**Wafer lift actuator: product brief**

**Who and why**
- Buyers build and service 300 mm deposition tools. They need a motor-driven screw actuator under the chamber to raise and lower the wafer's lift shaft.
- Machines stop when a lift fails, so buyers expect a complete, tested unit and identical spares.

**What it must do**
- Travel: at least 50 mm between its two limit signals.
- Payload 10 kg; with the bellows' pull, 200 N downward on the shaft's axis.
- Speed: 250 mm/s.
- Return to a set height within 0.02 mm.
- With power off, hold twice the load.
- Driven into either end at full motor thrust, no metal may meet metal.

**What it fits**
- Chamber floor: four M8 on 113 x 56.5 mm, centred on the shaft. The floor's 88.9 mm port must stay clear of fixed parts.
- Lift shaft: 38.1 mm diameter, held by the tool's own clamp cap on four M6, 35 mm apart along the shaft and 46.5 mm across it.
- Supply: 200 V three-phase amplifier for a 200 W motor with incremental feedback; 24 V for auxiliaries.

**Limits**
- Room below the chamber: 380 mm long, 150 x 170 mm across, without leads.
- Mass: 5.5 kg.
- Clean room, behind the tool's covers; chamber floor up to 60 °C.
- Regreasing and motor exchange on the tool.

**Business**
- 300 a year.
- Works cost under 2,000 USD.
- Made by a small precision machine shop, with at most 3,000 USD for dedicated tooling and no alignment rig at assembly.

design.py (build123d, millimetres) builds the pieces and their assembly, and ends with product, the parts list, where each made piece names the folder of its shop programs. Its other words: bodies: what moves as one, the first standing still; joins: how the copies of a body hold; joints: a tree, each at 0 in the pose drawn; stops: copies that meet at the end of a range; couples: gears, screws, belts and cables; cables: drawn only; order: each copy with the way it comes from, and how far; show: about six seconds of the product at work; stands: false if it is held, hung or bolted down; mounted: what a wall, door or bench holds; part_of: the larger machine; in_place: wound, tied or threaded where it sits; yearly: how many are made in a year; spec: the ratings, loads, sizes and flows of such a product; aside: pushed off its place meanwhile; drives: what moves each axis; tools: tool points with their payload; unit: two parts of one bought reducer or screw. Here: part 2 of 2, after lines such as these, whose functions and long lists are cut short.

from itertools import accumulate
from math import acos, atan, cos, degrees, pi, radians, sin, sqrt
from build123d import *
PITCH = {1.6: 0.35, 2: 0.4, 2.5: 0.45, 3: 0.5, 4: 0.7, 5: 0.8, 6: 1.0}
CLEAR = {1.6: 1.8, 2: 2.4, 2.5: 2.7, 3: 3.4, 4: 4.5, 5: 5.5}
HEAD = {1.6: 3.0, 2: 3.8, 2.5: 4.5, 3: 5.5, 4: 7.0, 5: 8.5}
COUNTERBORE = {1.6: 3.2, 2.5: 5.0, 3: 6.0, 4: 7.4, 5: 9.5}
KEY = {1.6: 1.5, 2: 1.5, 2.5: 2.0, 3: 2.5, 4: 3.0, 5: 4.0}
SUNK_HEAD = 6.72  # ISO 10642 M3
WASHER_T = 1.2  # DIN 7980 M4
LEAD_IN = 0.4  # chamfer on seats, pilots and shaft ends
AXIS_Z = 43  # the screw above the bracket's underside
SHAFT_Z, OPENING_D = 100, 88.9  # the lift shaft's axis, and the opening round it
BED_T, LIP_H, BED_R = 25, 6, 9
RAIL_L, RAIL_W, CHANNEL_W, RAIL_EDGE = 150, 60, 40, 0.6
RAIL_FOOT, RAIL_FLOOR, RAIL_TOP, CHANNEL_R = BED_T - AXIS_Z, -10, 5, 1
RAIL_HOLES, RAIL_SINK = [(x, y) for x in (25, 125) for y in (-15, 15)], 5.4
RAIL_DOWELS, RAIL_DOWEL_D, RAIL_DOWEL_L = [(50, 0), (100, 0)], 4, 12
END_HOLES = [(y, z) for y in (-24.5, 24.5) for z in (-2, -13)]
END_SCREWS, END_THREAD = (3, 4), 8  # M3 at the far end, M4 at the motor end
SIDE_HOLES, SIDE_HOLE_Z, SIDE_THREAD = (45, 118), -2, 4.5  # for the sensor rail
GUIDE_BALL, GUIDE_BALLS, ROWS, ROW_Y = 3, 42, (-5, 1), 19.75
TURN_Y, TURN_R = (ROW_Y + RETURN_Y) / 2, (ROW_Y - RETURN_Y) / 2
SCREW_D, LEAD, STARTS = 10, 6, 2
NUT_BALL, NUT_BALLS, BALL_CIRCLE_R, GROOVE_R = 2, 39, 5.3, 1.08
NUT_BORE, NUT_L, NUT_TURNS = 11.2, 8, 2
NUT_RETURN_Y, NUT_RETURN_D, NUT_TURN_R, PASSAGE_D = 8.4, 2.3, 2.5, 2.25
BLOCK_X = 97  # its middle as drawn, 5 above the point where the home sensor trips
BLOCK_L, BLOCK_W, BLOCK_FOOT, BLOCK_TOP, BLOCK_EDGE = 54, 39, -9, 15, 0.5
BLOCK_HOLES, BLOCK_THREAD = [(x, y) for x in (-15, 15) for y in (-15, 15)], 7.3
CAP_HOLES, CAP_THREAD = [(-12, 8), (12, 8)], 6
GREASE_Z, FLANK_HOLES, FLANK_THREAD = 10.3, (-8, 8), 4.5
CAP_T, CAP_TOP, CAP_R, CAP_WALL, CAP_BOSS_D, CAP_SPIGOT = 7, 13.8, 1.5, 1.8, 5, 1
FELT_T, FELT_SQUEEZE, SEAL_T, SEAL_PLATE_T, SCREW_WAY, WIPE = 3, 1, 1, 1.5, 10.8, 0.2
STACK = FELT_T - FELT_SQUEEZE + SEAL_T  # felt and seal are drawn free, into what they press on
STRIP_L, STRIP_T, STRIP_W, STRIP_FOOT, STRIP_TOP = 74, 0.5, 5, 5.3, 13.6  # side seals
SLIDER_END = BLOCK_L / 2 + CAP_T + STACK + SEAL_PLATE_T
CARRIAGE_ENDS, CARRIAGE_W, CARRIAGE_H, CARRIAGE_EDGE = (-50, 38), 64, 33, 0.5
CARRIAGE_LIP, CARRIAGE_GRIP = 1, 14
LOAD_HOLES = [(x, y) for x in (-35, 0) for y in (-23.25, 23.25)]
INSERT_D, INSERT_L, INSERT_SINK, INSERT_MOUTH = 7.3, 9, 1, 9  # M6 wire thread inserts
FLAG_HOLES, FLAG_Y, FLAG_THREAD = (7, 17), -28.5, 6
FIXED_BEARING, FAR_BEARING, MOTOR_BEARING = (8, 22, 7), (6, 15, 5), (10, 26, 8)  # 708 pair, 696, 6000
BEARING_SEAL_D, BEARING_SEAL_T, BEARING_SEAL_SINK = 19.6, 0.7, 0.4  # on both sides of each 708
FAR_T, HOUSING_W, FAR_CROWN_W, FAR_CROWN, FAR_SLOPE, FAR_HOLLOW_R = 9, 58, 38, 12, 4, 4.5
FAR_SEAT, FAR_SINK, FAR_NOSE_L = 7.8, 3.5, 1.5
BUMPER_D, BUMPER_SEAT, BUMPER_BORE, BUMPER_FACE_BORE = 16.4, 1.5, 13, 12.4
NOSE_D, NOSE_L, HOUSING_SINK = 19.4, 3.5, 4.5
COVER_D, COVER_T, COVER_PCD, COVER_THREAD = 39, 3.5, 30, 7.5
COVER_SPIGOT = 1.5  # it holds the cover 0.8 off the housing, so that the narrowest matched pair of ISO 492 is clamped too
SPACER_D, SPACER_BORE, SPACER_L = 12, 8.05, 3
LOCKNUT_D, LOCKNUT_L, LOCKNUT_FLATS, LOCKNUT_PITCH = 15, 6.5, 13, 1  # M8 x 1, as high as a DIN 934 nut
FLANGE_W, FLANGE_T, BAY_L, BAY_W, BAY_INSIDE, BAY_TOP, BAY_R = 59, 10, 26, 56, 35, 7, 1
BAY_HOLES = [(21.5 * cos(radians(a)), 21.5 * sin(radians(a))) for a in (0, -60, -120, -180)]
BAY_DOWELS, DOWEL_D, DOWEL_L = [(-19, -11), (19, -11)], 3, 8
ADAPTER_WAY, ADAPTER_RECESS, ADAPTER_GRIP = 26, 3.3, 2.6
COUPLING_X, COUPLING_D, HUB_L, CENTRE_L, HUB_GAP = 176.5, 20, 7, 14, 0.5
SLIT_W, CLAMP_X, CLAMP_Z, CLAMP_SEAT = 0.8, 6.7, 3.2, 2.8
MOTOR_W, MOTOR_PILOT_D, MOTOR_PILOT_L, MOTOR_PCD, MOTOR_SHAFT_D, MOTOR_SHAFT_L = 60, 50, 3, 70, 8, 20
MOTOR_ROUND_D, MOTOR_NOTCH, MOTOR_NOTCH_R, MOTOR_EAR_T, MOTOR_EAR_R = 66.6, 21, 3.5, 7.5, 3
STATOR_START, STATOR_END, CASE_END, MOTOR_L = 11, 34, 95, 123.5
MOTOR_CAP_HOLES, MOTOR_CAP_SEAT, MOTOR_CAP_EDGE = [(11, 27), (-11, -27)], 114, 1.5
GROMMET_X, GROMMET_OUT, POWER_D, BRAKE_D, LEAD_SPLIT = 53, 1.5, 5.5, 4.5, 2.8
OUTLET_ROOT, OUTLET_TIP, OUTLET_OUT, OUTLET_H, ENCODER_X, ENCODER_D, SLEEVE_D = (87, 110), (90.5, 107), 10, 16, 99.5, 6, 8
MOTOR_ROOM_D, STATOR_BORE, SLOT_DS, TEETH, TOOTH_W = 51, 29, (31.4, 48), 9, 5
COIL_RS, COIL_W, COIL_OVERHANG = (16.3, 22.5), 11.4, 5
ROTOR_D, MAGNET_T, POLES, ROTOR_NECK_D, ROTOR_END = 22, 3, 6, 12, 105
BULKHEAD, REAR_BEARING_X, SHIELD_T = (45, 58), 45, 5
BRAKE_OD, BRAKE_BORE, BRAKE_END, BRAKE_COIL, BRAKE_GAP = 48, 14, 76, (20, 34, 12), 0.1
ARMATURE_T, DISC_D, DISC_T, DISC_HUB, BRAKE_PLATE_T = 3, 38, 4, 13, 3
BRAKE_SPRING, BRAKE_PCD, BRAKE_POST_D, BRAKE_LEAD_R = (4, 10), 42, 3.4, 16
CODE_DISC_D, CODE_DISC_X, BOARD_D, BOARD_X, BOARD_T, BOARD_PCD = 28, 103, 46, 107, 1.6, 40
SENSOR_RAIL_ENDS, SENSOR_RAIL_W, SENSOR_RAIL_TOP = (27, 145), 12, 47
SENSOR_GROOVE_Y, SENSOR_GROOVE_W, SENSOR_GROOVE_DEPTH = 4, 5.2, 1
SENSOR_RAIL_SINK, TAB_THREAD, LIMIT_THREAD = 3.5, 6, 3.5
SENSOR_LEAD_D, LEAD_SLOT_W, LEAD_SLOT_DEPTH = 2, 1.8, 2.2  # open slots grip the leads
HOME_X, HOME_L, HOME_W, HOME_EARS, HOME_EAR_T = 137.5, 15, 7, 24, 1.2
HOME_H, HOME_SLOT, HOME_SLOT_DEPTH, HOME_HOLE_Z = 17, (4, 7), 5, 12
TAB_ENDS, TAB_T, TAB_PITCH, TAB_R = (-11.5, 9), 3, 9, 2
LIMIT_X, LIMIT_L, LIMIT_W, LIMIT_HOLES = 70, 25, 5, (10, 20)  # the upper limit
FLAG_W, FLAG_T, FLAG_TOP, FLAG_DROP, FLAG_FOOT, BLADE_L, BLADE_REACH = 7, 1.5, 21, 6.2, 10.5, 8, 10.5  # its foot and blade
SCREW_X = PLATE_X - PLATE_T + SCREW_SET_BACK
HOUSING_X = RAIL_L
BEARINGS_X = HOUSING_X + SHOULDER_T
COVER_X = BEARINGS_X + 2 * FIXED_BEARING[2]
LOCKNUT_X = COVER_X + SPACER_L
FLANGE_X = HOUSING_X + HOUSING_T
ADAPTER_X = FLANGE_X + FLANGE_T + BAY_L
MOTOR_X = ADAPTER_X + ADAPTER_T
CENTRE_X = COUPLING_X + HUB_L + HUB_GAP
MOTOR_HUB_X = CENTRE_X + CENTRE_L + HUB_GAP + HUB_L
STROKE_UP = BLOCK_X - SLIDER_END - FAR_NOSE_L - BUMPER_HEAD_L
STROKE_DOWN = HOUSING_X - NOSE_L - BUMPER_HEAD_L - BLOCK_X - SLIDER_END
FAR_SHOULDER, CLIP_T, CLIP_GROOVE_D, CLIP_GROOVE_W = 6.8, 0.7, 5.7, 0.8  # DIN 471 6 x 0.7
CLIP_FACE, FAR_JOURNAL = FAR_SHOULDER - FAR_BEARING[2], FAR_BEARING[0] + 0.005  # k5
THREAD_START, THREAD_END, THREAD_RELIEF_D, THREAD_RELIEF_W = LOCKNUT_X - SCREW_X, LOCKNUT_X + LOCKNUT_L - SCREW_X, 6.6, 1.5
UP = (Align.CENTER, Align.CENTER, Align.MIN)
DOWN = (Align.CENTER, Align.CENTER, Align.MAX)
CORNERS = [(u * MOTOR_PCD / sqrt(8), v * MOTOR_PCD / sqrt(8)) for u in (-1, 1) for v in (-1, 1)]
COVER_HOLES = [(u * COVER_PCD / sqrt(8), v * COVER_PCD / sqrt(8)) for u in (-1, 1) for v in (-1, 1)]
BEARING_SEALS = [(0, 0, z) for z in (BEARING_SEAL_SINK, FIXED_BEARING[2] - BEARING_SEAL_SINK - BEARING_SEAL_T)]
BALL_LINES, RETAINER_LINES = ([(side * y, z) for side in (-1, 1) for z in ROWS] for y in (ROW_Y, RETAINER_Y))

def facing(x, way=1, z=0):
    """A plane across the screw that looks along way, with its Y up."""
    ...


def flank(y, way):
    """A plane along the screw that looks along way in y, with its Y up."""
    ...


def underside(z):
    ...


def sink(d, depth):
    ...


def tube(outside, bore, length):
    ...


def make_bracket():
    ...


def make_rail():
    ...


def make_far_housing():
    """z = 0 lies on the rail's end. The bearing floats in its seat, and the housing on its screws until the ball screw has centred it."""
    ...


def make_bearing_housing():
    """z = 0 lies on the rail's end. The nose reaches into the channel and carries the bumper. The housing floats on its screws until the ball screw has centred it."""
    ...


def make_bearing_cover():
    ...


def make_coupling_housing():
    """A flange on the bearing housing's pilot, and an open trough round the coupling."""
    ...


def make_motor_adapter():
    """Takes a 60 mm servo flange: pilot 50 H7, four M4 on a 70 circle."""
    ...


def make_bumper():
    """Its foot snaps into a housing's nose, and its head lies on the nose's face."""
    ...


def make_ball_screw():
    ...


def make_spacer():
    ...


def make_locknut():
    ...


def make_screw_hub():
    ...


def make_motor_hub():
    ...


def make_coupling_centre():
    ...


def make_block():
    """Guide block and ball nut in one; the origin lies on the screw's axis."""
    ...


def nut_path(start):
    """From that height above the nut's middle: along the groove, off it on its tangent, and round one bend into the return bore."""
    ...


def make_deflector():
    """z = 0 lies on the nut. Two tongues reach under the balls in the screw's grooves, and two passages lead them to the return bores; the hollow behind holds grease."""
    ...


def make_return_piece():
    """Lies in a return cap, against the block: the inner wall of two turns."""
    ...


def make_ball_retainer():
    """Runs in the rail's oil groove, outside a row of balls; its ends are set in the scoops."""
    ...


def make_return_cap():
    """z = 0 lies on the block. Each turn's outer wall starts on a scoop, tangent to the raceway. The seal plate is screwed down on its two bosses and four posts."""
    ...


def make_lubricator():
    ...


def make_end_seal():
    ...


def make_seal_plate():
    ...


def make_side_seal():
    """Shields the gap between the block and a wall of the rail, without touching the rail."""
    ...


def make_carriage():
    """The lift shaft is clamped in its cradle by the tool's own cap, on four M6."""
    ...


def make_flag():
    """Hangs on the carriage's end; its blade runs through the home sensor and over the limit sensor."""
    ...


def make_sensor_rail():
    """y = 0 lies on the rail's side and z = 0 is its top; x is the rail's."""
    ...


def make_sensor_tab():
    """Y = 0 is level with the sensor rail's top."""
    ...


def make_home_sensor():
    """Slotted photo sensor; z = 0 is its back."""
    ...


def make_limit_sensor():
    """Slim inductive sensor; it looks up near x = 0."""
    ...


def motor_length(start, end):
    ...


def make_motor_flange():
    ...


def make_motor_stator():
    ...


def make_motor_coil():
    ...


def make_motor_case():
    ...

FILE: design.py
def make_lead_grommet():
    with BuildPart() as part:
        with BuildSketch(facing(-MOTOR_W / 2, z=GROMMET_X)):
            SlotOverall(13, 7.5)
        extrude(amount=4)
        with BuildSketch(facing(-MOTOR_W / 2, z=GROMMET_X)):
            SlotOverall(15.5, 10)
        extrude(amount=-GROMMET_OUT)
        with Locations(facing(-MOTOR_W / 2, z=GROMMET_X)):
            for y, d in ((-LEAD_SPLIT, POWER_D), (LEAD_SPLIT, BRAKE_D)):
                with Locations((y, 0)):
                    Hole(d / 2)
    return part.part


def make_motor_rotor():
    bore, _, width = MOTOR_BEARING
    steps = [(MOTOR_SHAFT_D, -MOTOR_SHAFT_L, ROTOR_END), (bore, -MOTOR_PILOT_L, REAR_BEARING_X + width), (ROTOR_NECK_D, width, REAR_BEARING_X), (ROTOR_D, STATOR_START, STATOR_END)]
    with BuildPart() as part:
        for d, start, end in steps:
            with Locations((0, 0, start)):
                Cylinder(d / 2, end - start, align=UP)
        chamfer(part.edges().group_by(Axis.Z)[0], LEAD_IN)
    return part.part


def make_motor_magnet():
    with BuildPart() as part:
        with BuildSketch(Plane.XZ):
            with Locations((ROTOR_D / 2, STATOR_START)):
                Rectangle(MAGNET_T, STATOR_END - STATOR_START, align=(Align.MIN, Align.MIN))
        revolve(axis=Axis.Z, revolution_arc=360 / POLES - 8)
    return part.part


def make_wave_spring():
    return tube(MOTOR_BEARING[1] - 0.4, MOTOR_BEARING[1] - 5, 1)


def make_brake_body():
    with BuildPart() as part:
        add(Pos(0, 0, BULKHEAD[1]) * tube(BRAKE_OD, BRAKE_BORE, BRAKE_END - BULKHEAD[1]))
        add(make_brake_coil(), mode=Mode.SUBTRACT)
        with Locations((0, 0, BRAKE_END)), PolarLocations(BRAKE_PCD / 2, 3, 60):
            sink(BRAKE_SPRING[0] + 0.2, BRAKE_SPRING[1])
        with Locations(underside(BULKHEAD[1])), Locations((BRAKE_LEAD_R, LEAD_SPLIT)):
            sink(3, BRAKE_END - BRAKE_COIL[2] - BULKHEAD[1])
    return part.part


def make_brake_coil():
    bore, outside, length = BRAKE_COIL
    with BuildPart() as part:
        add(Pos(0, 0, BRAKE_END - length) * tube(outside, bore, length))
    return part.part


def make_brake_spring():
    return tube(BRAKE_SPRING[0], BRAKE_SPRING[0] - 1.4, BRAKE_SPRING[1])


def make_brake_armature():
    """Drawn pulled in, with the brake released."""
    with BuildPart() as part:
        add(Pos(0, 0, BRAKE_END) * tube(BRAKE_OD, BRAKE_BORE, ARMATURE_T))
        with Locations((0, 0, BRAKE_END)), PolarLocations(BRAKE_PCD / 2, 3):
            Hole(BRAKE_POST_D / 2 + 0.05)
    return part.part


def make_brake_disc():
    with BuildPart() as part:
        with Locations((0, 0, BRAKE_END + ARMATURE_T + BRAKE_GAP + DISC_T / 2)):
            Cylinder(DISC_D / 2, DISC_T)
            Cylinder(DISC_HUB / 2, DISC_T + 2 * ARMATURE_T)
            Hole(MOTOR_SHAFT_D / 2)
    return part.part


def make_brake_plate():
    gap = ARMATURE_T + DISC_T + 2 * BRAKE_GAP
    with BuildPart() as part:
        add(Pos(0, 0, BRAKE_END + gap) * tube(BRAKE_OD, BRAKE_BORE, BRAKE_PLATE_T))
        with Locations((0, 0, BRAKE_END)), PolarLocations(BRAKE_PCD / 2, 3):
            Cylinder(BRAKE_POST_D / 2, gap, align=UP)
    return part.part


def make_motor_shield():
    with BuildPart() as part:
        add(Pos(0, 0, CASE_END - SHIELD_T) * tube(MOTOR_ROOM_D, MOTOR_SHAFT_D + 1, SHIELD_T))
        with Locations((0, 0, CASE_END)), PolarLocations(BOARD_PCD / 2, 3):
            Cylinder(2, BOARD_X - CASE_END, align=UP)
    return part.part


def make_encoder_disc():
    with BuildPart() as part:
        add(Pos(0, 0, CODE_DISC_X) * tube(CODE_DISC_D, MOTOR_SHAFT_D, 1))
        add(Pos(0, 0, CODE_DISC_X - 5) * tube(DISC_HUB, MOTOR_SHAFT_D, 5))
    return part.part


def make_encoder_board():
    """Read head and lead header on its front; interpolator and line driver on its back."""
    with BuildPart() as part:
        with Locations((0, 0, BOARD_X)):
            Cylinder(BOARD_D / 2, BOARD_T, align=UP)
            with Locations((0, CODE_DISC_D / 2 - 3)):
                Box(8, 6, BOARD_X - CODE_DISC_X - 1.5, align=DOWN)
            with Locations((-BOARD_PCD / 2 + 1.5, 0)):
                Box(5, 14, BOARD_X - ENCODER_X + 2, align=DOWN)
            with Locations((0, 0, BOARD_T)):
                Box(10, 10, 1.4, align=UP)
                with GridLocations(0, 26, 1, 2):
                    Box(10, 4, 1.6, align=UP)
    return part.part


def make_encoder_cap():
    with BuildPart() as part:
        motor_length(CASE_END, MOTOR_L)
        with BuildSketch(Plane.XZ):
            Polygon((MOTOR_ROUND_D / 2 - MOTOR_CAP_EDGE, MOTOR_L), (MOTOR_ROUND_D / 2 + MOTOR_CAP_EDGE, MOTOR_L - 2 * MOTOR_CAP_EDGE), (MOTOR_W, MOTOR_L), align=None)
        revolve(axis=Axis.Z, mode=Mode.SUBTRACT)
        with Locations(underside(CASE_END)):
            sink(MOTOR_ROOM_D, MOTOR_L - CASE_END - 2)
        with BuildSketch(Plane.XY.offset(MOTOR_CAP_SEAT)):
            with Locations(*[(x, y * 1.1) for x, y in MOTOR_CAP_HOLES]):
                SlotCenterToCenter(MOTOR_CAP_HOLES[0][1] * 0.2, COUNTERBORE[2.5], rotation=90)
        extrude(amount=MOTOR_L, mode=Mode.SUBTRACT)
        with Locations(*MOTOR_CAP_HOLES):
            Hole(CLEAR[2.5] / 2, MOTOR_L)
        with Locations(facing(-MOTOR_W / 2, -1, ENCODER_X)):
            sink(ENCODER_D + 0.2, 8)
    return part.part


def make_encoder_outlet():
    with BuildPart() as part:
        for out, (start, end), height in ((0, OUTLET_ROOT, OUTLET_H), (OUTLET_OUT / 2, OUTLET_ROOT, OUTLET_H), (OUTLET_OUT, OUTLET_TIP, OUTLET_H - 4)):
            with BuildSketch(facing(-MOTOR_W / 2 - out, -1, (start + end) / 2)):
                RectangleRounded(height, end - start, 3)
        loft(ruled=True)
        with Locations(facing(-MOTOR_W / 2, -1, ENCODER_X)):
            Hole(ENCODER_D / 2)
    return part.part


# ---------------------------------------------------------------- standard parts

def bearing_sizes(size):
    bore, outside, width = size
    return (bore + outside) / 4, 0.28 * (outside - bore), 0.14 * (outside - bore)


def make_inner_ring(size):
    circle, ball, wall = bearing_sizes(size)
    with BuildPart() as part:
        add(tube(size[0] + 2 * wall + 0.6, size[0], size[2]))
        with Locations((0, 0, size[2] / 2)):
            Torus(circle, ball / 2 + 0.02, mode=Mode.SUBTRACT)
    return part.part


def make_outer_ring(size, angular=False):
    """An angular-contact ring has one shoulder only, toward z = 0, and grooves for two seals; a deep-groove ring carries two shields."""
    circle, ball, wall = bearing_sizes(size)
    with BuildPart() as part:
        add(tube(size[1], size[1] - 2 * wall - 0.6, size[2]))
        with Locations((0, 0, size[2] / 2)):
            Torus(circle, ball / 2 + 0.02, mode=Mode.SUBTRACT)
            if angular:
                Cylinder(circle + ball / 2 - 0.1, size[2], align=UP, mode=Mode.SUBTRACT)
        if angular:
            with Locations(*BEARING_SEALS):
                Cylinder(BEARING_SEAL_D / 2, BEARING_SEAL_T, align=UP, mode=Mode.SUBTRACT)
        else:
            for z in (0.3, size[2] - 0.6):
                add(Pos(0, 0, z) * tube(size[1] - wall, size[0] + 2 * wall + 1, 0.3))
    return part.part


def make_bearing_seal():
    """Its lip runs on the inner ring."""
    return tube(BEARING_SEAL_D, FIXED_BEARING[0] + 2 * bearing_sizes(FIXED_BEARING)[2] + 0.6, BEARING_SEAL_T)


def make_ball_cage(size):
    circle, ball, _ = bearing_sizes(size)
    with BuildPart() as part:
        with Locations((0, 0, size[2] / 2)), PolarLocations(circle, 7):
            Sphere(ball / 2)
        add(Pos(0, 0, size[2] / 2 - 0.6) * tube(2 * circle + 0.8, 2 * circle - 0.8, 1.2))
    return part.part


def shank(d, length):
    Cylinder(d / 2, length - 0.12 * d, align=DOWN)
    with Locations((0, 0, -length)):
        Cone(0.38 * d, d / 2, 0.12 * d, align=UP)


def hex_socket(key, top, depth):
    extrude(Plane.XY.offset(top) * key_section(key), amount=-depth, mode=Mode.SUBTRACT)


def key_section(key):
    with BuildSketch() as sketch:
        RegularPolygon(key / 2, 6, major_radius=False)
    return sketch.sketch


def make_cap_screw(d, length):
    with BuildPart() as part:
        Cylinder(HEAD[d] / 2, d, align=UP)
        chamfer(part.edges().group_by(Axis.Z)[-1], d / 12)
        shank(d, length)
        hex_socket(KEY[d], d, 0.55 * d)
    return part.part


def make_button_screw(d, length):
    head, height = 1.9 * d, 0.55 * d
    with BuildPart() as part:
        with BuildSketch(Plane.XZ):
            with BuildLine():
                Polyline((head / 5, height), (0, height), (0, 0), (head / 2, 0), (head / 2, 0.15 * height))
                RadiusArc((head / 2, 0.15 * height), (head / 5, height), -d)
            make_face()
        revolve(axis=Axis.Z)
        shank(d, length)
        hex_socket(d - 1, height, 0.6 * height)
    return part.part


def make_sunk_screw(d, length):
    with BuildPart() as part:
        Cone(d / 2, SUNK_HEAD / 2, (SUNK_HEAD - d) / 2, align=DOWN)
        shank(d, length)
        hex_socket(d - 1, 0, 1.3)
    return part.part


def make_set_screw(d, length):
    with BuildPart() as part:
        shank(d, length)
        hex_socket(1.3, 0, 1.2)
    return part.part


def make_dowel(d, length):
    with BuildPart() as part:
        Cylinder(d / 2, length, align=UP)
        chamfer(part.edges().filter_by(GeomType.CIRCLE), d / 10)
    return part.part


def make_ball(d):
    with BuildPart() as part:
        Sphere(d / 2)
    return part.part


def make_circlip():
    with BuildPart() as part:
        with BuildSketch():
            with Locations((0, -0.3)):
                Circle(CLIP_GROOVE_D / 2 + 1)
            with Locations((0, 4)), GridLocations(2.6, 0, 2, 1):
                RectangleRounded(2, 3.2, 0.8)
                Circle(0.55, mode=Mode.SUBTRACT)
            Circle(CLIP_GROOVE_D / 2, mode=Mode.SUBTRACT)
            Rectangle(0.6, SCREW_D, align=(Align.CENTER, Align.MIN), mode=Mode.SUBTRACT)
        extrude(amount=CLIP_T)
    return part.part


def make_grease_nipple():
    with BuildPart() as part:
        extrude(key_section(5), amount=2.5)
        Cylinder(1.3, 5.5, align=UP)
        with Locations((0, 0, 5.5)):
            Sphere(1.8)
        shank(3, 4)
        Hole(0.5)
    return part.part


def make_plug(length, width, height, rows, columns):
    """Lies on z = 0. Its wires enter at x = 0; the keyed nose and the latch face the other way."""
    with BuildPart() as part:
        Box(length, width, height, align=(Align.MIN, Align.CENTER, Align.MIN))
        chamfer(part.edges().filter_by(Axis.X).group_by(Axis.Z)[0].sort_by(Axis.Y)[0], 1)
        with Locations(facing(length, z=height / 2)), GridLocations(width / (columns + 0.4), height / (rows + 0.6), columns, rows):
            Box(1.5, 1.5, length / 2, align=DOWN, mode=Mode.SUBTRACT)
        with BuildSketch(Plane.XZ):
            Polygon((length / 4, height), (length * 0.9, height), (length / 4, height + 1), align=None)
        extrude(amount=1.5, both=True)
    return part.part


def make_cable_tie():
    with BuildPart() as part:
        with BuildSketch():
            Circle(5.8)
            with Locations((-6.8, 0)):
                RectangleRounded(4, 4, 0.5)
            Circle(5, mode=Mode.SUBTRACT)
        extrude(amount=1.5, both=True)
    return part.part


# ---------------------------------------------------------------- places

def in_file(circuit, count):
    """Centres of that many balls round a closed path, each equally far from the next."""
    steps = [1 / count] * count
    for _ in range(4):
        points = [circuit @ t for t in accumulate(steps[:-1], initial=0)]
        steps = [step / (b - a).length for step, a, b in zip(steps, points, points[1:] + points[:1])]
        steps = [step / sum(steps) for step in steps]
    return points


def guide_ball_centres():
    """From the middle of the block."""
    with BuildSketch() as plan:
        SlotCenterToCenter(BLOCK_L, 2 * TURN_R)
    circuit = in_file(plan.wire(), GUIDE_BALLS)
    return [p + Vector(0, side * TURN_Y, z) for side in (-1, 1) for z in ROWS for p in circuit]


def nut_ball_centres():
    """Half a circuit runs from the middle of the groove to the middle of the return bore; the rest follows by symmetry."""
    half = nut_path(0)
    half.append(Edge.make_line(half[-1] @ 1, (NUT_RETURN_Y, 0, 0)))
    circuit = in_file(Wire([*half, *[edge.rotate(Axis.X, 180) for edge in reversed(half)]]), NUT_BALLS)
    return [Vector(p.Z, start * p.X, start * p.Y) for start in (-1, 1) for p in circuit]


def on_axis(x, way=1):
    return facing(x, way, AXIS_Z).location


GUIDE_CENTRES, NUT_CENTRES = guide_ball_centres(), nut_ball_centres()
BLOCK, MOTOR = Pos(BLOCK_X, 0, AXIS_Z), on_axis(MOTOR_X)
BLOCK_ENDS = [on_axis(BLOCK_X + way * BLOCK_L / 2, way) for way in (-1, 1)]
BLOCK_FLANKS = [BLOCK * flank(way * (BLOCK_W / 2 + STRIP_T), way).location for way in (-1, 1)]
CARRIAGE = BLOCK * Pos(0, 0, BLOCK_TOP)
FLAG = CARRIAGE * Pos(CARRIAGE_ENDS[1], FLAG_Y, 0)
SENSOR_RAIL = Pos(0, -RAIL_W / 2, SENSOR_RAIL_TOP)
SENSOR_FACE = SENSOR_RAIL * flank(-SENSOR_RAIL_W, -1).location
LIMIT = SENSOR_RAIL * Pos(LIMIT_X, -SENSOR_GROOVE_Y, -SENSOR_GROOVE_DEPTH)
HUBS = [on_axis(COUPLING_X), on_axis(MOTOR_HUB_X, -1) * Rot(0, 0, -90)]
TIE_XS, TIE_Y, TIE_Z = (191.5, 202), -79.5, 5.8
POWER_PLUG, ENCODER_PLUG, SENSOR_PLUG, BRAKE_PLUG = (230, -77.5, 0), (230.5, -90.5, 0), (248, -40, 0), (125.5, -74, 0)

if __name__ == "__main__":
    guide_ball, nut_ball, bumper, spacer = make_ball(GUIDE_BALL), make_ball(NUT_BALL), make_bumper(), make_spacer()
    deflector, return_cap, lubricator, end_seal, seal_plate, side_seal = make_deflector(), make_return_cap(), make_lubricator(), make_end_seal(), make_seal_plate(), make_side_seal()
    return_piece, retainer, bearing_seal = make_return_piece(), make_ball_retainer(), make_bearing_seal()
    fixed_inner, fixed_outer, fixed_cage = make_inner_ring(FIXED_BEARING), make_outer_ring(FIXED_BEARING, angular=True), make_ball_cage(FIXED_BEARING)
    motor_inner, motor_outer, motor_cage = make_inner_ring(MOTOR_BEARING), make_outer_ring(MOTOR_BEARING), make_ball_cage(MOTOR_BEARING)
    coil, magnet, brake_spring, cable_tie = make_motor_coil(), make_motor_magnet(), make_brake_spring(), make_cable_tie()
    dowel, rail_dowel, insert, washer = make_dowel(DOWEL_D, DOWEL_L), make_dowel(RAIL_DOWEL_D, RAIL_DOWEL_L), tube(INSERT_D, 6, INSERT_L), tube(HEAD[4], 4.1, WASHER_T)
    m5x12, m5x20, m4x16, m4x20, m3x12, m3x8 = (make_cap_screw(*size) for size in ((5, 12), (5, 20), (4, 16), (4, 20), (3, 12), (3, 8)))
    m2_5x25, m2_5x8, m2x4, m1_6x6 = (make_cap_screw(*size) for size in ((2.5, 25), (2.5, 8), (2, 4), (1.6, 6)))
    button_3x6, button_3x8, button_2_5x16, sunk_3x10 = make_button_screw(3, 6), make_button_screw(3, 8), make_button_screw(2.5, 16), make_sunk_screw(3, 10)
    fixed_pair = [on_axis(BEARINGS_X + FIXED_BEARING[2], way) for way in (-1, 1)]
    far_bearing = on_axis(SCREW_X + CLIP_FACE)
    assembly = Compound(children=[
        make_bracket(),  # Bracket-1
        Pos(0, 0, AXIS_Z) * make_rail(),  # Rail-1
        *[Pos(x, y, BED_T - RAIL_DOWEL_L / 2) * rail_dowel for x, y in RAIL_DOWELS],  # Rail dowel
        *[Pos(x, y, AXIS_Z + RAIL_FLOOR - RAIL_SINK) * m5x12 for x, y in RAIL_HOLES],  # Rail screw
        *[on_axis(ADAPTER_X - DOWEL_L / 2) * Pos(at) * dowel for at in BAY_DOWELS],  # Dowel
        on_axis(0, -1) * make_far_housing(),  # Far housing-1
        *[on_axis(FAR_SINK - FAR_T, -1) * Pos(at) * m3x12 for at in END_HOLES],  # Far housing screw
        far_bearing * make_outer_ring(FAR_BEARING),  # Far bearing outer-1
        far_bearing * make_ball_cage(FAR_BEARING),  # Far bearing balls-1
        far_bearing * make_inner_ring(FAR_BEARING),  # Far bearing inner-1
        on_axis(SCREW_X + CLIP_FACE - CLIP_T) * make_circlip(),  # Circlip-1
        on_axis(FAR_NOSE_L - BUMPER_SEAT) * bumper,  # Bumper-1
        on_axis(HOUSING_X - NOSE_L + BUMPER_SEAT, -1) * bumper,  # Bumper-2
        on_axis(HOUSING_X) * make_bearing_housing(),  # Bearing housing-1
        *[on_axis(FLANGE_X - HOUSING_SINK) * Pos(at) * m4x16 for at in END_HOLES],  # Housing screw
        *[place * fixed_outer for place in fixed_pair],  # Fixed bearing outer
        *[place * fixed_cage for place in fixed_pair],  # Fixed bearing balls
        *[place * fixed_inner for place in fixed_pair],  # Fixed bearing inner
        *[place * Pos(at) * bearing_seal for place in fixed_pair for at in BEARING_SEALS],  # Fixed bearing seal
        on_axis(COVER_X) * make_bearing_cover(),  # Bearing cover-1
        *[on_axis(COVER_X + COVER_SPIGOT + COVER_T) * Pos(at) * sunk_3x10 for at in COVER_HOLES],  # Cover screw
        on_axis(SCREW_X) * Rot(0, 0, -360 * (BLOCK_X - SCREW_X) / LEAD) * make_ball_screw(),  # Ball screw-1
        *[on_axis(x) * spacer for x in (BEARINGS_X - SPACER_L, COVER_X)],  # Spacer
        on_axis(LOCKNUT_X) * make_locknut(),  # Locknut-1
        Pos(LOCKNUT_X + LOCKNUT_L / 2, 0, AXIS_Z + FIXED_BEARING[0] / 2 + 3) * make_set_screw(2.5, 3),  # Set screw-1
        on_axis(FLANGE_X) * make_coupling_housing(),  # Coupling housing-1
        *[on_axis(x) * Pos(at) * washer for x in (FLANGE_X + FLANGE_T, MOTOR_X + MOTOR_EAR_T) for at in CORNERS],  # Spring washer
        *[on_axis(FLANGE_X + FLANGE_T + WASHER_T) * Pos(at) * m4x20 for at in CORNERS],  # Flange screw
        on_axis(ADAPTER_X) * make_motor_adapter(),  # Motor adapter-1
        *[on_axis(ADAPTER_X + ADAPTER_GRIP) * Pos(at) * m3x8 for at in BAY_HOLES],  # Adapter screw
        HUBS[0] * make_screw_hub(),  # Screw hub-1
        on_axis(CENTRE_X) * make_coupling_centre(),  # Coupling centre-1
        HUBS[1] * make_motor_hub(),  # Motor hub-1
        *[hub * flank(CLAMP_SEAT, 1).location * Pos(CLAMP_X, CLAMP_Z) * m2_5x8 for hub in HUBS],  # Clamp screw
        BLOCK * make_block(),  # Block-1
        *[BLOCK * Pos(at) * guide_ball for at in GUIDE_CENTRES],  # Guide ball
        *[BLOCK * Pos(at) * nut_ball for at in NUT_CENTRES],  # Nut ball
        *[on_axis(BLOCK_X + way * NUT_L / 2, way) * deflector for way in (-1, 1)],  # Deflector
        *[end * return_cap for end in BLOCK_ENDS],  # Return cap
        *[end * Pos(side * TURN_Y, 0) * return_piece for end in BLOCK_ENDS for side in (-1, 1)],  # Return piece
        *[on_axis(BLOCK_X) * Pos(at) * retainer for at in RETAINER_LINES],  # Ball retainer
        *[end * Pos(0, 0, CAP_T) * lubricator for end in BLOCK_ENDS],  # Lubricator
        *[end * Pos(0, 0, CAP_T + STACK - SEAL_T) * end_seal for end in BLOCK_ENDS],  # End seal
        *[end * Pos(0, 0, CAP_T + STACK) * seal_plate for end in BLOCK_ENDS],  # Seal plate
        *[end * Pos(*at, SLIDER_END - BLOCK_L / 2) * button_2_5x16 for end in BLOCK_ENDS for at in CAP_HOLES],  # Cap screw
        *[BLOCK * Rot(0, 0, turn) * Pos(0, BLOCK_W / 2, STRIP_FOOT) * side_seal for turn in (180, 0)],  # Side seal
        *[side * Pos(x, GREASE_Z) * m2x4 for side in BLOCK_FLANKS for x in FLANK_HOLES],  # Seal screw
        BLOCK_FLANKS[1] * Pos(0, GREASE_Z) * make_grease_nipple(),  # Grease nipple-1
        CARRIAGE * make_carriage(),  # Carriage-1
        *[CARRIAGE * Pos(*at, CARRIAGE_GRIP) * m5x20 for at in BLOCK_HOLES],  # Carriage screw
        *[CARRIAGE * Pos(*at, CARRIAGE_H - INSERT_SINK - INSERT_L) * insert for at in LOAD_HOLES],  # Thread insert
        FLAG * make_flag(),  # Flag-1
        *[FLAG * facing(FLAG_T, z=z).location * button_3x6 for z in FLAG_HOLES],  # Flag screw
        SENSOR_RAIL * make_sensor_rail(),  # Sensor rail-1
        *[SENSOR_FACE * Pos(x, -SENSOR_RAIL_W / 2, -SENSOR_RAIL_SINK) * m3x12 for x in SIDE_HOLES],  # Sensor rail screw
        SENSOR_FACE * Pos(HOME_X, 0) * make_sensor_tab(),  # Sensor tab-1
        SENSOR_FACE * Pos(HOME_X, 0) * make_home_sensor(),  # Home sensor-1
        *[SENSOR_FACE * Pos(HOME_X + side * TAB_PITCH / 2, z, TAB_T) * button_3x8 for z in (-SENSOR_RAIL_W / 2, HOME_HOLE_Z) for side in (-1, 1)],  # Tab screw
        LIMIT * make_limit_sensor(),  # Limit sensor-1
        *[LIMIT * Pos(x, 0, LIMIT_W - 1.8) * m1_6x6 for x in LIMIT_HOLES],  # Limit screw
        MOTOR * make_motor_flange(),  # Motor flange-1
        MOTOR * make_motor_stator(),  # Motor stator-1
        *[MOTOR * Rot(0, 0, 360 * k / TEETH) * coil for k in range(TEETH)],  # Motor coil
        MOTOR * make_motor_case(),  # Motor case-1
        MOTOR * make_motor_rotor(),  # Motor rotor-1
        *[MOTOR * Rot(0, 0, 360 * k / POLES) * magnet for k in range(POLES)],  # Motor magnet
        *[MOTOR * Pos(0, 0, x) * motor_outer for x in (0, REAR_BEARING_X)],  # Motor bearing outer
        *[MOTOR * Pos(0, 0, x) * motor_cage for x in (0, REAR_BEARING_X)],  # Motor bearing balls
        *[MOTOR * Pos(0, 0, x) * motor_inner for x in (0, REAR_BEARING_X)],  # Motor bearing inner
        MOTOR * Pos(0, 0, REAR_BEARING_X + MOTOR_BEARING[2]) * make_wave_spring(),  # Motor wave washer-1
        MOTOR * make_brake_body(),  # Brake body-1
        MOTOR * make_brake_coil(),  # Brake coil-1
        *[MOTOR * Rot(0, 0, turn) * Pos(BRAKE_PCD / 2, 0, BRAKE_END - BRAKE_SPRING[1]) * brake_spring for turn in (60, 180, 300)],  # Brake spring
        MOTOR * make_brake_armature(),  # Brake armature-1
        MOTOR * make_brake_disc(),  # Brake disc-1
        MOTOR * make_brake_plate(),  # Brake plate-1
        MOTOR * make_motor_shield(),  # Motor shield-1
        MOTOR * make_encoder_disc(),  # Encoder disc-1
        MOTOR * make_encoder_board(),  # Encoder board-1
        MOTOR * make_encoder_cap(),  # Encoder cap-1
        *[MOTOR * Pos(*at, MOTOR_CAP_SEAT) * m2_5x25 for at in MOTOR_CAP_HOLES],  # Encoder cap screw
        MOTOR * make_encoder_outlet(),  # Encoder outlet-1
        MOTOR * make_lead_grommet(),  # Lead grommet-1
        *[MOTOR * Pos(*at, MOTOR_EAR_T + WASHER_T) * m4x16 for at in CORNERS],  # Motor screw
        Pos(POWER_PLUG) * Rot(0, 0, 180) * make_plug(9.5, 10, 6.5, 2, 2),  # Power plug-1
        Pos(ENCODER_PLUG) * Rot(0, 0, 180) * make_plug(9, 12.5, 8, 2, 5),  # Encoder plug-1
        Pos(SENSOR_PLUG) * make_plug(11, 11.5, 9, 2, 3),  # Sensor plug-1
        Pos(BRAKE_PLUG) * Rot(0, 0, 42) * make_plug(10, 5, 4, 1, 2),  # Brake plug-1
        *[Pos(0, TIE_Y) * facing(x, z=TIE_Z).location * cable_tie for x in TIE_XS],  # Cable tie
    ])


# ---------------------------------------------------------------- the product

def copies(name, *numbers):
    return [f"{name}-{k}" for k in numbers]


def every(name, count):
    return copies(name, *range(1, count + 1))


def put(names, way, travel):
    return {"put": names, "from": way, "travel": travel}


def made(name, material, finish, **more):
    return {name: {"folder": name.lower().replace(" ", "_"), "material": material, "finish": finish, **more}}


def bought(name, what, finish, **more):
    return {name: {"bought": what, "finish": finish, **more}}


def thread(male, d, pitch, start, end):
    return {"male": male, "d": d, "pitch": pitch, "from": start, "to": end}


def unit(what, parts):
    return {name: {"bought": what, "finish": finish, "material": material, "grams": grams, **({"threads": THREADS[name]} if name in THREADS else {})}
            for name, (_, finish, material, grams) in parts.items()}


def copies_of(*tables):
    return [copy for parts in tables for name, (count, *_) in parts.items() for copy in every(name, count)]


PLUS_X, MINUS_X, MINUS_Y, PLUS_Z = [1, 0, 0], [-1, 0, 0], [0, -1, 0], [0, 0, 1]
ALUMINIUM, BLACK = "aluminium 6061-T6", "#1b211e anodised aluminium"
BEARING_PARTS = ("outer", "balls", "inner")
SERVO = "AC servo motor 200 W 200 V, 60 mm frame, shaft 8 x 20, 0.64 N m at 3000 rpm, with 24 V 0.64 N m holding brake and 2000-line encoder"
SLIDE = "U-rail guide and ball screw, matched set: rail 60 wide and 150 long, one long block, ground 10 mm screw of lead 6, light preload"
COUPLING = "Oldham coupling 20 mm, clamping hubs bored 6 and 8, acetal centre, without backlash"
# The parts of these units: count, finish, material, grams of one
RAIL_AND_SCREW = {"Rail": (1, "blackened steel", "hardened shaft steel", 877), "Ball screw": (1, "steel", "hardened shaft steel", 95)}
SLIDER = {
    "Block": (1, "blackened steel", "case-hardening steel 16MnCr5", 256),
    "Guide ball": (len(GUIDE_CENTRES), "steel", "bearing steel 100Cr6", 0.11), "Nut ball": (len(NUT_CENTRES), "steel", "bearing steel 100Cr6", 0.03),
    "Deflector": (2, "white plastic", "acetal (POM)", 3.2), "Return cap": (2, "black plastic", "acetal (POM)", 6.1), "Return piece": (4, "white plastic", "acetal (POM)", 0.1),
    "Ball retainer": (4, "steel", "spring steel", 0.06), "Lubricator": (2, "grey felt", "felt", 1), "End seal": (2, "black rubber", "rubber NBR", 1),
    "Seal plate": (2, "blackened steel", "steel DC01", 9), "Cap screw": (4, "blackened steel", "bolt steel 23MnB4", 0.7),
    "Side seal": (2, "blackened steel", "steel DC01", 3.6), "Seal screw": (4, "blackened steel", "bolt steel 23MnB4", 0.2), "Grease nipple": (1, "nickel", "brass", 0.8)}
OLDHAM = {"Screw hub": (1, "aluminium", "aluminium 7075-T6", 7), "Coupling centre": (1, "#2c332f plastic", "acetal (POM)", 4), "Motor hub": (1, "aluminium", "aluminium 7075-T6", 6)}
MOTOR_STILL = {
    "Motor flange": (1, "aluminium", "aluminium A380", 80), "Motor stator": (1, "#2b2a20 paint", "electrical steel M400-50A", 300),
    "Motor coil": (TEETH, "copper", "copper", 10), "Motor case": (1, "aluminium", "aluminium 6063-T6", 235),
    "Motor bearing outer": (2, "steel", "bearing steel 100Cr6", 10), "Motor bearing balls": (2, "steel", "bearing steel 100Cr6", 3), "Motor wave washer": (1, "steel", "spring steel", 1),
    "Brake body": (1, "zinc steel", "mild steel S235", 170), "Brake coil": (1, "copper", "copper", 42), "Brake spring": (3, "steel", "spring steel", 0.3),
    "Brake armature": (1, "zinc steel", "mild steel S235", 38), "Brake plate": (1, "zinc steel", "mild steel S235", 40),
    "Motor shield": (1, "aluminium", "aluminium A380", 28), "Encoder board": (1, "green plastic", "FR4", 8),
    "Encoder cap": (1, "#252528 plastic", "PBT-GF30", 55), "Encoder cap screw": (2, "stainless steel", "stainless steel 304", 1),
    "Encoder outlet": (1, "#55585c plastic", "TPE", 3), "Lead grommet": (1, "black rubber", "rubber", 1)}
MOTOR_TURNING = {
    "Motor rotor": (1, "steel", "steel C45", 120), "Motor magnet": (POLES, "nickel", "NdFeB", 6), "Motor bearing inner": (2, "steel", "bearing steel 100Cr6", 6),
    "Brake disc": (1, "#6b5340 plastic", "friction lining on a steel hub", 14), "Encoder disc": (1, "clear", "glass", 3)}

THREADS = {
    "Rail": [*[thread(False, size, PITCH[size], [x, y, z], [x + way * END_THREAD, y, z]) for size, x, way in zip(END_SCREWS, (0, RAIL_L), (1, -1)) for y, z in END_HOLES],
             *[thread(False, 3, PITCH[3], [x, -RAIL_W / 2, SIDE_HOLE_Z], [x, SIDE_THREAD - RAIL_W / 2, SIDE_HOLE_Z]) for x in SIDE_HOLES]],
    "Block": [*[thread(False, 5, PITCH[5], [x, y, BLOCK_TOP], [x, y, BLOCK_TOP - BLOCK_THREAD]) for x, y in BLOCK_HOLES],
              *[thread(False, 2.5, PITCH[2.5], [way * BLOCK_L / 2, y, z], [way * (BLOCK_L / 2 - CAP_THREAD), y, z]) for way in (-1, 1) for y, z in CAP_HOLES],
              *[thread(False, size, PITCH[size], [x, way * BLOCK_W / 2, GREASE_Z], [x, way * (BLOCK_W / 2 - FLANK_THREAD), GREASE_Z])
                for size, x, way in [(3, 0, 1), *[(2, x, way) for x in FLANK_HOLES for way in (-1, 1)]]]],
    **{name: [thread(True, size, PITCH[size], [0, 0, 0], [0, 0, -length])] for name, size, length in (("Cap screw", 2.5, 16), ("Seal screw", 2, 4), ("Grease nipple", 3, 4))},
    "Ball screw": [thread(True, FIXED_BEARING[0], LOCKNUT_PITCH, [0, 0, THREAD_START], [0, 0, THREAD_END])],
    **{hub: [thread(False, 2.5, PITCH[2.5], [-CLAMP_X, -SLIT_W / 2, CLAMP_Z], [-CLAMP_X, -sqrt(COUPLING_D ** 2 / 4 - CLAMP_X ** 2), CLAMP_Z])] for hub in ("Screw hub", "Motor hub")}}

# The screw gives 2 pi x torque x 0.9 / lead; the 200 N load turns it back with 0.2 N m, under a third of what the brake holds
RATED_N, PEAK_N = (round(2 * pi * torque * 0.9 / (LEAD / 1000), -1) for torque in (0.64, 1.9))
TOOL_POINT = [BLOCK_X + sum(x for x, _ in LOAD_HOLES) / 4, 0, SHAFT_Z]


def lead(d, finish, *points):
    return {"d": d, "finish": finish, "through": [["frame", list(p)] for p in points]}


def cores(colours, start, plug, way):
    """The wires between a jacket's end and its plug."""
    fan = [k - (len(colours) - 1) / 2 for k in range(len(colours))]
    return [lead(1.2, f"{colour} plastic", (start[0], start[1] + 1.2 * k, start[2]), (plug[0] - 4 * way, plug[1] + 2 * k, 4), (plug[0], plug[1] + 2.2 * k, 4)) for k, colour in zip(fan, colours)]


SIDE, GROMMET, OUTLET = -MOTOR_W / 2, MOTOR_X + GROMMET_X, MOTOR_X + ENCODER_X
POWER_Z, BRAKE_Z = AXIS_Z - LEAD_SPLIT, AXIS_Z + LEAD_SPLIT
WINDING_X, WINDING_R = MOTOR_X + STATOR_END + COIL_OVERHANG, sum(COIL_RS) / 2
SLEEVE_START = (302, -51, 35)  # from here a sleeve covers the encoder's lead
LIMIT_Y, HOME_Y = -RAIL_W / 2 - SENSOR_GROOVE_Y, -RAIL_W / 2 - SENSOR_RAIL_W + HOME_W / 2

product = {
    "name": "Wafer lift ball screw actuator",
    "yearly": 300,
    "pieces": {
        **made("Bracket", ALUMINIUM, "aluminium"),
        **made("Far housing", ALUMINIUM, BLACK),
        **made("Bearing housing", ALUMINIUM, BLACK),
        **made("Bearing cover", "steel C45", "blackened steel"),
        **made("Coupling housing", ALUMINIUM, BLACK),
        **made("Motor adapter", ALUMINIUM, BLACK),
        **made("Bumper", "TPU", "black plastic"),
        **made("Spacer", "steel C45", "blackened steel"),
        **made("Locknut", "steel C45", "blackened steel", threads=[thread(False, FIXED_BEARING[0], LOCKNUT_PITCH, [0, 0, 0], [0, 0, LOCKNUT_L])]),
        **made("Carriage", ALUMINIUM, "aluminium"),
        **made("Flag", "steel DC01", "blackened steel"),
        **made("Sensor rail", ALUMINIUM, "aluminium"),
        **made("Sensor tab", "stainless steel 304", "stainless steel"),
        **unit(SLIDE, {**RAIL_AND_SCREW, **SLIDER}),
        **unit(COUPLING, OLDHAM),
        **unit(SERVO, {**MOTOR_STILL, **MOTOR_TURNING}),
        **{f"Fixed bearing {part}": {"bought": "angular-contact ball bearing 708 2RS, 8 x 22 x 7, matched pair, sealed and greased for life", "finish": finish, "grams": grams}
           for part, finish, grams in zip((*BEARING_PARTS, "seal"), ("steel", "steel", "steel", "black rubber"), (6, 2, 4, 0.2))},
        **{f"Far bearing {part}": {"bought": "deep-groove ball bearing 696ZZ, 6 x 15 x 5", "finish": "steel", "grams": grams} for part, grams in zip(BEARING_PARTS, (2, 0.6, 1.3))},
        **bought("Circlip", "circlip DIN 471 6 x 0.7", "blackened steel", material="spring steel", flexible=True),
        **bought("Thread insert", "wire thread insert DIN 8140 M6 x 9", "stainless steel", material="stainless steel 304",
                 threads=[thread(True, INSERT_D, PITCH[6], [0, 0, INSERT_L], [0, 0, 0]), thread(False, 6, PITCH[6], [0, 0, INSERT_L], [0, 0, 0])]),
        **bought("Spring washer", "spring lock washer DIN 7980 M4", "stainless steel", material="stainless steel 304"),
        **bought("Dowel", "ISO2338 3x8", "steel"),
        **bought("Rail dowel", "ISO2338 4x12", "steel"),
        **bought("Rail screw", "ISO4762 M5x12", "#a8935a zinc steel"),
        **bought("Carriage screw", "ISO4762 M5x20", "stainless steel"),
        **bought("Housing screw", "ISO4762 M4x16", "blackened steel"),
        **bought("Flange screw", "ISO4762 M4x20", "stainless steel"),
        **bought("Motor screw", "ISO4762 M4x16", "stainless steel"),
        **bought("Far housing screw", "ISO4762 M3x12", "blackened steel"),
        **bought("Sensor rail screw", "ISO4762 M3x12", "stainless steel"),
        **bought("Adapter screw", "ISO4762 M3x8", "blackened steel"),
        **bought("Flag screw", "ISO7380 M3x6", "blackened steel"),
        **bought("Clamp screw", "ISO4762 M2.5x8", "blackened steel"),  # class 12.9 at 1 N m: each hub grips with 4 N m
        **bought("Limit screw", "ISO4762 M1.6x6", "stainless steel"),
        **bought("Tab screw", "ISO7380 M3x8", "blackened steel"),
        **bought("Cover screw", "ISO10642 M3x10", "blackened steel"),
        **bought("Set screw", "ISO4026 M2.5x3", "blackened steel"),
        **bought("Home sensor", "slotted photo sensor 24 V 15 mA, NPN, 3 mm slot, two M3 brass inserts", "#2f3633 plastic", material="PBT-GF30", grams=4,
                 threads=[thread(False, 3, PITCH[3], [side * TAB_PITCH / 2, HOME_HOLE_Z, 0], [side * TAB_PITCH / 2, HOME_HOLE_Z, -TAB_THREAD]) for side in (-1, 1)]),
        **bought("Limit sensor", "inductive proximity sensor 5 x 5 x 25, 24 V 10 mA, NPN, range 1.5 mm", "nickel", material="brass", grams=4),
        **bought("Power plug", "keyed plug, 4 poles, 250 V 8 A", "white plastic", material="PA6", grams=2),
        **bought("Encoder plug", "keyed plug, 10 poles, 30 V 1 A", "white plastic", material="PA6", grams=2),
        **bought("Sensor plug", "keyed plug, 6 poles, 30 V 1 A", "white plastic", material="PA6", grams=2),
        **bought("Brake plug", "keyed plug, 2 poles, 30 V 2 A", "#3566c4 plastic", material="PA6", grams=1),
        **bought("Cable tie", "cable tie 3 mm", "black plastic", material="PA6", grams=0.2),
    },
    # Guide and nut balls circulate, and the bearings' cages turn at about 0.4 of their shaft's speed; each keeps its place in one body
    "bodies": {
        "frame": ["Bracket-1"],
        "carriage": [*copies_of(SLIDER), "Carriage-1", "Flag-1", *every("Flag screw", 2), *every("Carriage screw", 4), *every("Thread insert", 4)],
        "screw": ["Ball screw-1", "Locknut-1", "Set screw-1", "Circlip-1", "Far bearing inner-1", "Far bearing balls-1", *copies_of(OLDHAM, MOTOR_TURNING),
                  *[copy for name in ("Spacer", "Fixed bearing inner", "Fixed bearing balls", "Clamp screw") for copy in every(name, 2)]],
    },
    "joins": [
        *[[pin, "Bracket-1", "press"] for pin in every("Rail dowel", 2)],
        *[[pin, "Coupling housing-1", "press"] for pin in every("Dowel", 2)],
        ["Bumper-1", "Far housing-1", "snap"], ["Bumper-2", "Bearing housing-1", "snap"],
        ["Far bearing inner-1", "Ball screw-1", "press"], ["Circlip-1", "Ball screw-1", "snap"],
        ["Screw hub-1", "Ball screw-1", "clamp"], ["Motor hub-1", "Motor rotor-1", "clamp"],
    ],
    # The lift runs from bumper to bumper; the sensors trip 2.5 above the lower one and 2 below the upper one, and stay tripped however far the bumpers give
    "joints": [
        {"name": "lift", "type": "slide", "on": "frame", "moves": "carriage", "at": [BLOCK_X, 0, AXIS_Z], "axis": MINUS_X, "range": [-STROKE_DOWN, STROKE_UP]},
        {"name": "screw", "type": "hinge", "on": "frame", "moves": "screw", "at": [COVER_X, 0, AXIS_Z], "axis": PLUS_X},
    ],
    "stops": [{"joint": "lift", "at": STROKE_UP, "between": ["Seal plate-1", "Bumper-1"]}, {"joint": "lift", "at": -STROKE_DOWN, "between": ["Seal plate-2", "Bumper-2"]}],
    "couples": [{"follows": "screw", "drive": "lift", "ratio": 360 / LEAD, "starts": STARTS, "between": ["Ball screw-1", "Block-1"], "unit": True}],
    "drives": [{"joint": "lift", "by": ["Motor stator-1", "Motor rotor-1"], "rated": RATED_N, "peak": PEAK_N, "speed": 3000 / 60 * LEAD, "brake": True}],
    "tools": [{"on": "Carriage-1", "at": TOOL_POINT, "payload_kg": 10}],
    # Supplies come from the tool's cabinet, which holds the fuses, and whose stop circuit cuts the amplifier's torque and the brake's current together:
    #   200 V three-phase from the servo amplifier, 2.1 A rated, 6.5 A peak: motor U, V, W and the earth of its case, 4 x 0.5 mm2, power plug
    #   24 V 0.3 A from the amplifier's brake relay: brake coil, 2 x 0.25 mm2, brake plug
    #   5 V 0.15 A from the amplifier: encoder, with A, B, index and commutation back to it and a screen, encoder plug
    #   24 V 0.03 A from the I/O card: home and limit sensors, one NPN input each, 3 cores each, sensor plug
    "cables": [
        lead(POWER_D, "black rubber", (GROMMET, SIDE + 7, POWER_Z), (GROMMET, SIDE - 3, POWER_Z), (261.5, -46, 34), (258.5, -59, 19), (251, -70, 8), (241, -76, 4), (POWER_PLUG[0], POWER_PLUG[1], 3.3)),
        *[lead(1.2, f"{colour} plastic", (GROMMET, SIDE + 6, POWER_Z + 1.3 * k), (GROMMET - 1.5, SIDE + 9.5, POWER_Z + 1.3 * k), (GROMMET - 6, -WINDING_R, POWER_Z + 1.3 * k), (WINDING_X, -WINDING_R, POWER_Z - 3 + 1.3 * k))
          for k, colour in ((-1, "red"), (0, "white"), (1, "black"))],
        lead(1.6, "yellow plastic", (GROMMET, SIDE + 7, BRAKE_Z), (GROMMET + 1.5, SIDE + 12, BRAKE_Z), (GROMMET + 6, -BRAKE_LEAD_R, BRAKE_Z), (MOTOR_X + BRAKE_END - BRAKE_COIL[2], -BRAKE_LEAD_R, BRAKE_Z)),
        # The brake lead is coiled and tied for shipping, tighter than it may be laid in the tool
        lead(BRAKE_D, "black rubber", (GROMMET, SIDE + 7, BRAKE_Z), (GROMMET, SIDE - 4, BRAKE_Z), (261, -48, 39), (258, -61, 24), (250, -70.5, 14), (238, -77, 11), (223, -80, 10.2),
             (TIE_XS[1], -80.7, 8), (TIE_XS[0], -79.5, 8.2), (180, -73, 6.5), (175, -64, 3), (180, -56, 2.5), (192, -54.5, 2.5), (205, -59, 2.5), (211.5, -67.5, 2.5), (209, -75, 2.8),
             (TIE_XS[1], -78.5, 3.4), (TIE_XS[0], -79.5, 3.3), (175, -79, 2.5), (149, -78, 2.5), (136, -77.5, 2.5)),
        *[lead(1, "black rubber", (136, -77.5, z), (130, -79, z), (126, -79.3, z), (123.7, -77, z), (BRAKE_PLUG[0], BRAKE_PLUG[1], z)) for z in (1.5, 2.6)],
        lead(ENCODER_D, "#3a3a38 plastic", (OUTLET, SIDE + 9, AXIS_Z), (OUTLET, SIDE - OUTLET_OUT, AXIS_Z), (306, -47, 40), SLEEVE_START),
        lead(SLEEVE_D, "#3a3a38 plastic", SLEEVE_START, (293, -57, 28.5), (279, -64.5, 19), (255, -78, 6.5), (241, -85, 4.5)),
        *cores(("blue", "yellow", "grey", "red"), (241, -85, 4.5), ENCODER_PLUG, -1),
        lead(SENSOR_LEAD_D, "grey plastic", (LIMIT_X + LIMIT_L, LIMIT_Y, 48), (100, LIMIT_Y, 46.5), (107, LIMIT_Y, 44.9), (125, LIMIT_Y, 44.9), (139, LIMIT_Y, 44.9), (145, LIMIT_Y, 44.9), (151, -33, 41.5),
             (154, -31, 33), (155, -30.5, 16), (158, -27, 6), (167, -23, 1.5), (226, -22, 1.5), (235.5, -27, 2), (241, -35, 3.5), (SENSOR_PLUG[0], SENSOR_PLUG[1] + 2, 4)),
        lead(SENSOR_LEAD_D, "grey plastic", (HOME_X, HOME_Y, SENSOR_RAIL_TOP), (HOME_X, HOME_Y, 35), (140, HOME_Y, 27), (147, -36, 15),
             (149.5, -30, 7), (157, -25.5, 2), (227, -24.5, 1.5), (235, -29, 2), (241, -39, 3.5), (SENSOR_PLUG[0], SENSOR_PLUG[1] - 2, 4)),
    ],
    "order": [
        {"put": ["Bracket-1"]},
        put(every("Rail dowel", 2), PLUS_Z, 20),
        {"group": "slide", "steps": [{"put": copies_of(RAIL_AND_SCREW, SLIDER)}]},
        {"put": ["@slide"], "path": [[0, 0, 10], [170, 0, 0]]},
        put(copies("Rail screw", 1, 2), PLUS_Z, 40),
        # Five turns of the screw uncover the other two holes
        {**put(copies("Rail screw", 3, 4), PLUS_Z, 40), "aside": {copy: [-5 * LEAD, 0, 0] for copy in copies_of(SLIDER)}},
        put(["Spacer-1"], PLUS_X, 45),
        {"group": "fixed end", "steps": [
            {"put": ["Bearing housing-1"]}, put(["Bumper-2"], MINUS_X, 10),
            *[put([*[f"Fixed bearing {part}-{k}" for part in BEARING_PARTS], *copies("Fixed bearing seal", 2 * k - 1, 2 * k)], PLUS_X, 20) for k in (1, 2)],
            put(["Bearing cover-1"], PLUS_X, 10), put(every("Cover screw", 4), PLUS_X, 15)]},
        put(["@fixed end"], PLUS_X, 50),
        put(["Spacer-2"], PLUS_X, 30), put(["Locknut-1"], PLUS_X, 30), put(["Set screw-1"], PLUS_Z, 10),
        # Each housing's screws are tightened with the block run up to it, so that the nut centres the bearing
        put(every("Housing screw", 4), PLUS_X, 25),
        {"group": "far end", "steps": [{"put": ["Far housing-1"]}, put(["Bumper-1"], PLUS_X, 10)]},
        put(["@far end"], MINUS_X, 25),
        put([f"Far bearing {part}-1" for part in BEARING_PARTS], MINUS_X, 15), put(["Circlip-1"], MINUS_X, 10),
        put(every("Far housing screw", 4), MINUS_X, 20),
        put(["Coupling housing-1"], PLUS_X, 35),
        put(every("Spring washer", 4), PLUS_X, 35), put(every("Flange screw", 4), PLUS_X, 50),
        put(every("Dowel", 2), PLUS_X, 10),
        put(copies_of(OLDHAM), PLUS_X, 35), put(["Clamp screw-1"], PLUS_Z, 30),
        put(["Motor adapter-1"], PLUS_X, 15), put(every("Adapter screw", 4), PLUS_X, 20),
        put(copies_of(MOTOR_STILL, MOTOR_TURNING), PLUS_X, 30),
        put(copies("Spring washer", 5, 6, 7, 8), PLUS_X, 125), put(every("Motor screw", 4), PLUS_X, 140),
        # The motor's hub is clamped last, through the adapter's key way, with a feeler gauge in each gap of the coupling
        put(["Clamp screw-2"], MINUS_Y, 40),
        {"group": "sensors", "steps": [
            {"put": ["Sensor rail-1"]}, put(["Limit sensor-1"], PLUS_Z, 10), put(every("Limit screw", 2), PLUS_Z, 10),
            put(["Sensor tab-1"], MINUS_Y, 10), put(copies("Tab screw", 1, 2), MINUS_Y, 12), put(["Home sensor-1"], PLUS_Z, 25), put(copies("Tab screw", 3, 4), MINUS_Y, 12)]},
        {"group": "carriage", "steps": [{"put": ["Carriage-1"]}, put(every("Thread insert", 4), PLUS_Z, 15), put(["Flag-1"], PLUS_X, 15), put(every("Flag screw", 2), PLUS_X, 12)]},
        put(["@carriage"], PLUS_Z, 40), put(every("Carriage screw", 4), PLUS_Z, 45),
        put(["@sensors"], MINUS_Y, 30), put(every("Sensor rail screw", 2), MINUS_Y, 20),
        # The motor comes with its three plugs on its leads; they are listed here with the sensors' plug
        put(["Power plug-1", "Encoder plug-1", "Sensor plug-1", "Brake plug-1"], MINUS_Y, 30),
        {"put": every("Cable tie", 2), "in_place": "tied"},
    ],
    "show": [{"move": {"lift": 30}, "seconds": 1.2}, {"move": {"lift": 36}, "seconds": 0.8}, {"move": {"lift": 50}, "seconds": 1},
             {"move": {"lift": 10}, "seconds": 1.4}, {"move": {"lift": -4.5}, "seconds": 1.1}, {"move": {"lift": 0}, "seconds": 0.5}],
    "stands": False,
    "mounted": ["Bracket-1"],  # by the chamber's four M8; the tool's covers guard the open screw and carriage
    "part_of": "wafer lift of a 300 mm PVD chamber",
    "spec": {
        "grams": 4400,
        "volts": 200, "watts": 200,
        "loads": [{"on": "Carriage-1", "newtons": 200, "way": PLUS_X, "at": TOOL_POINT}],
    },
}
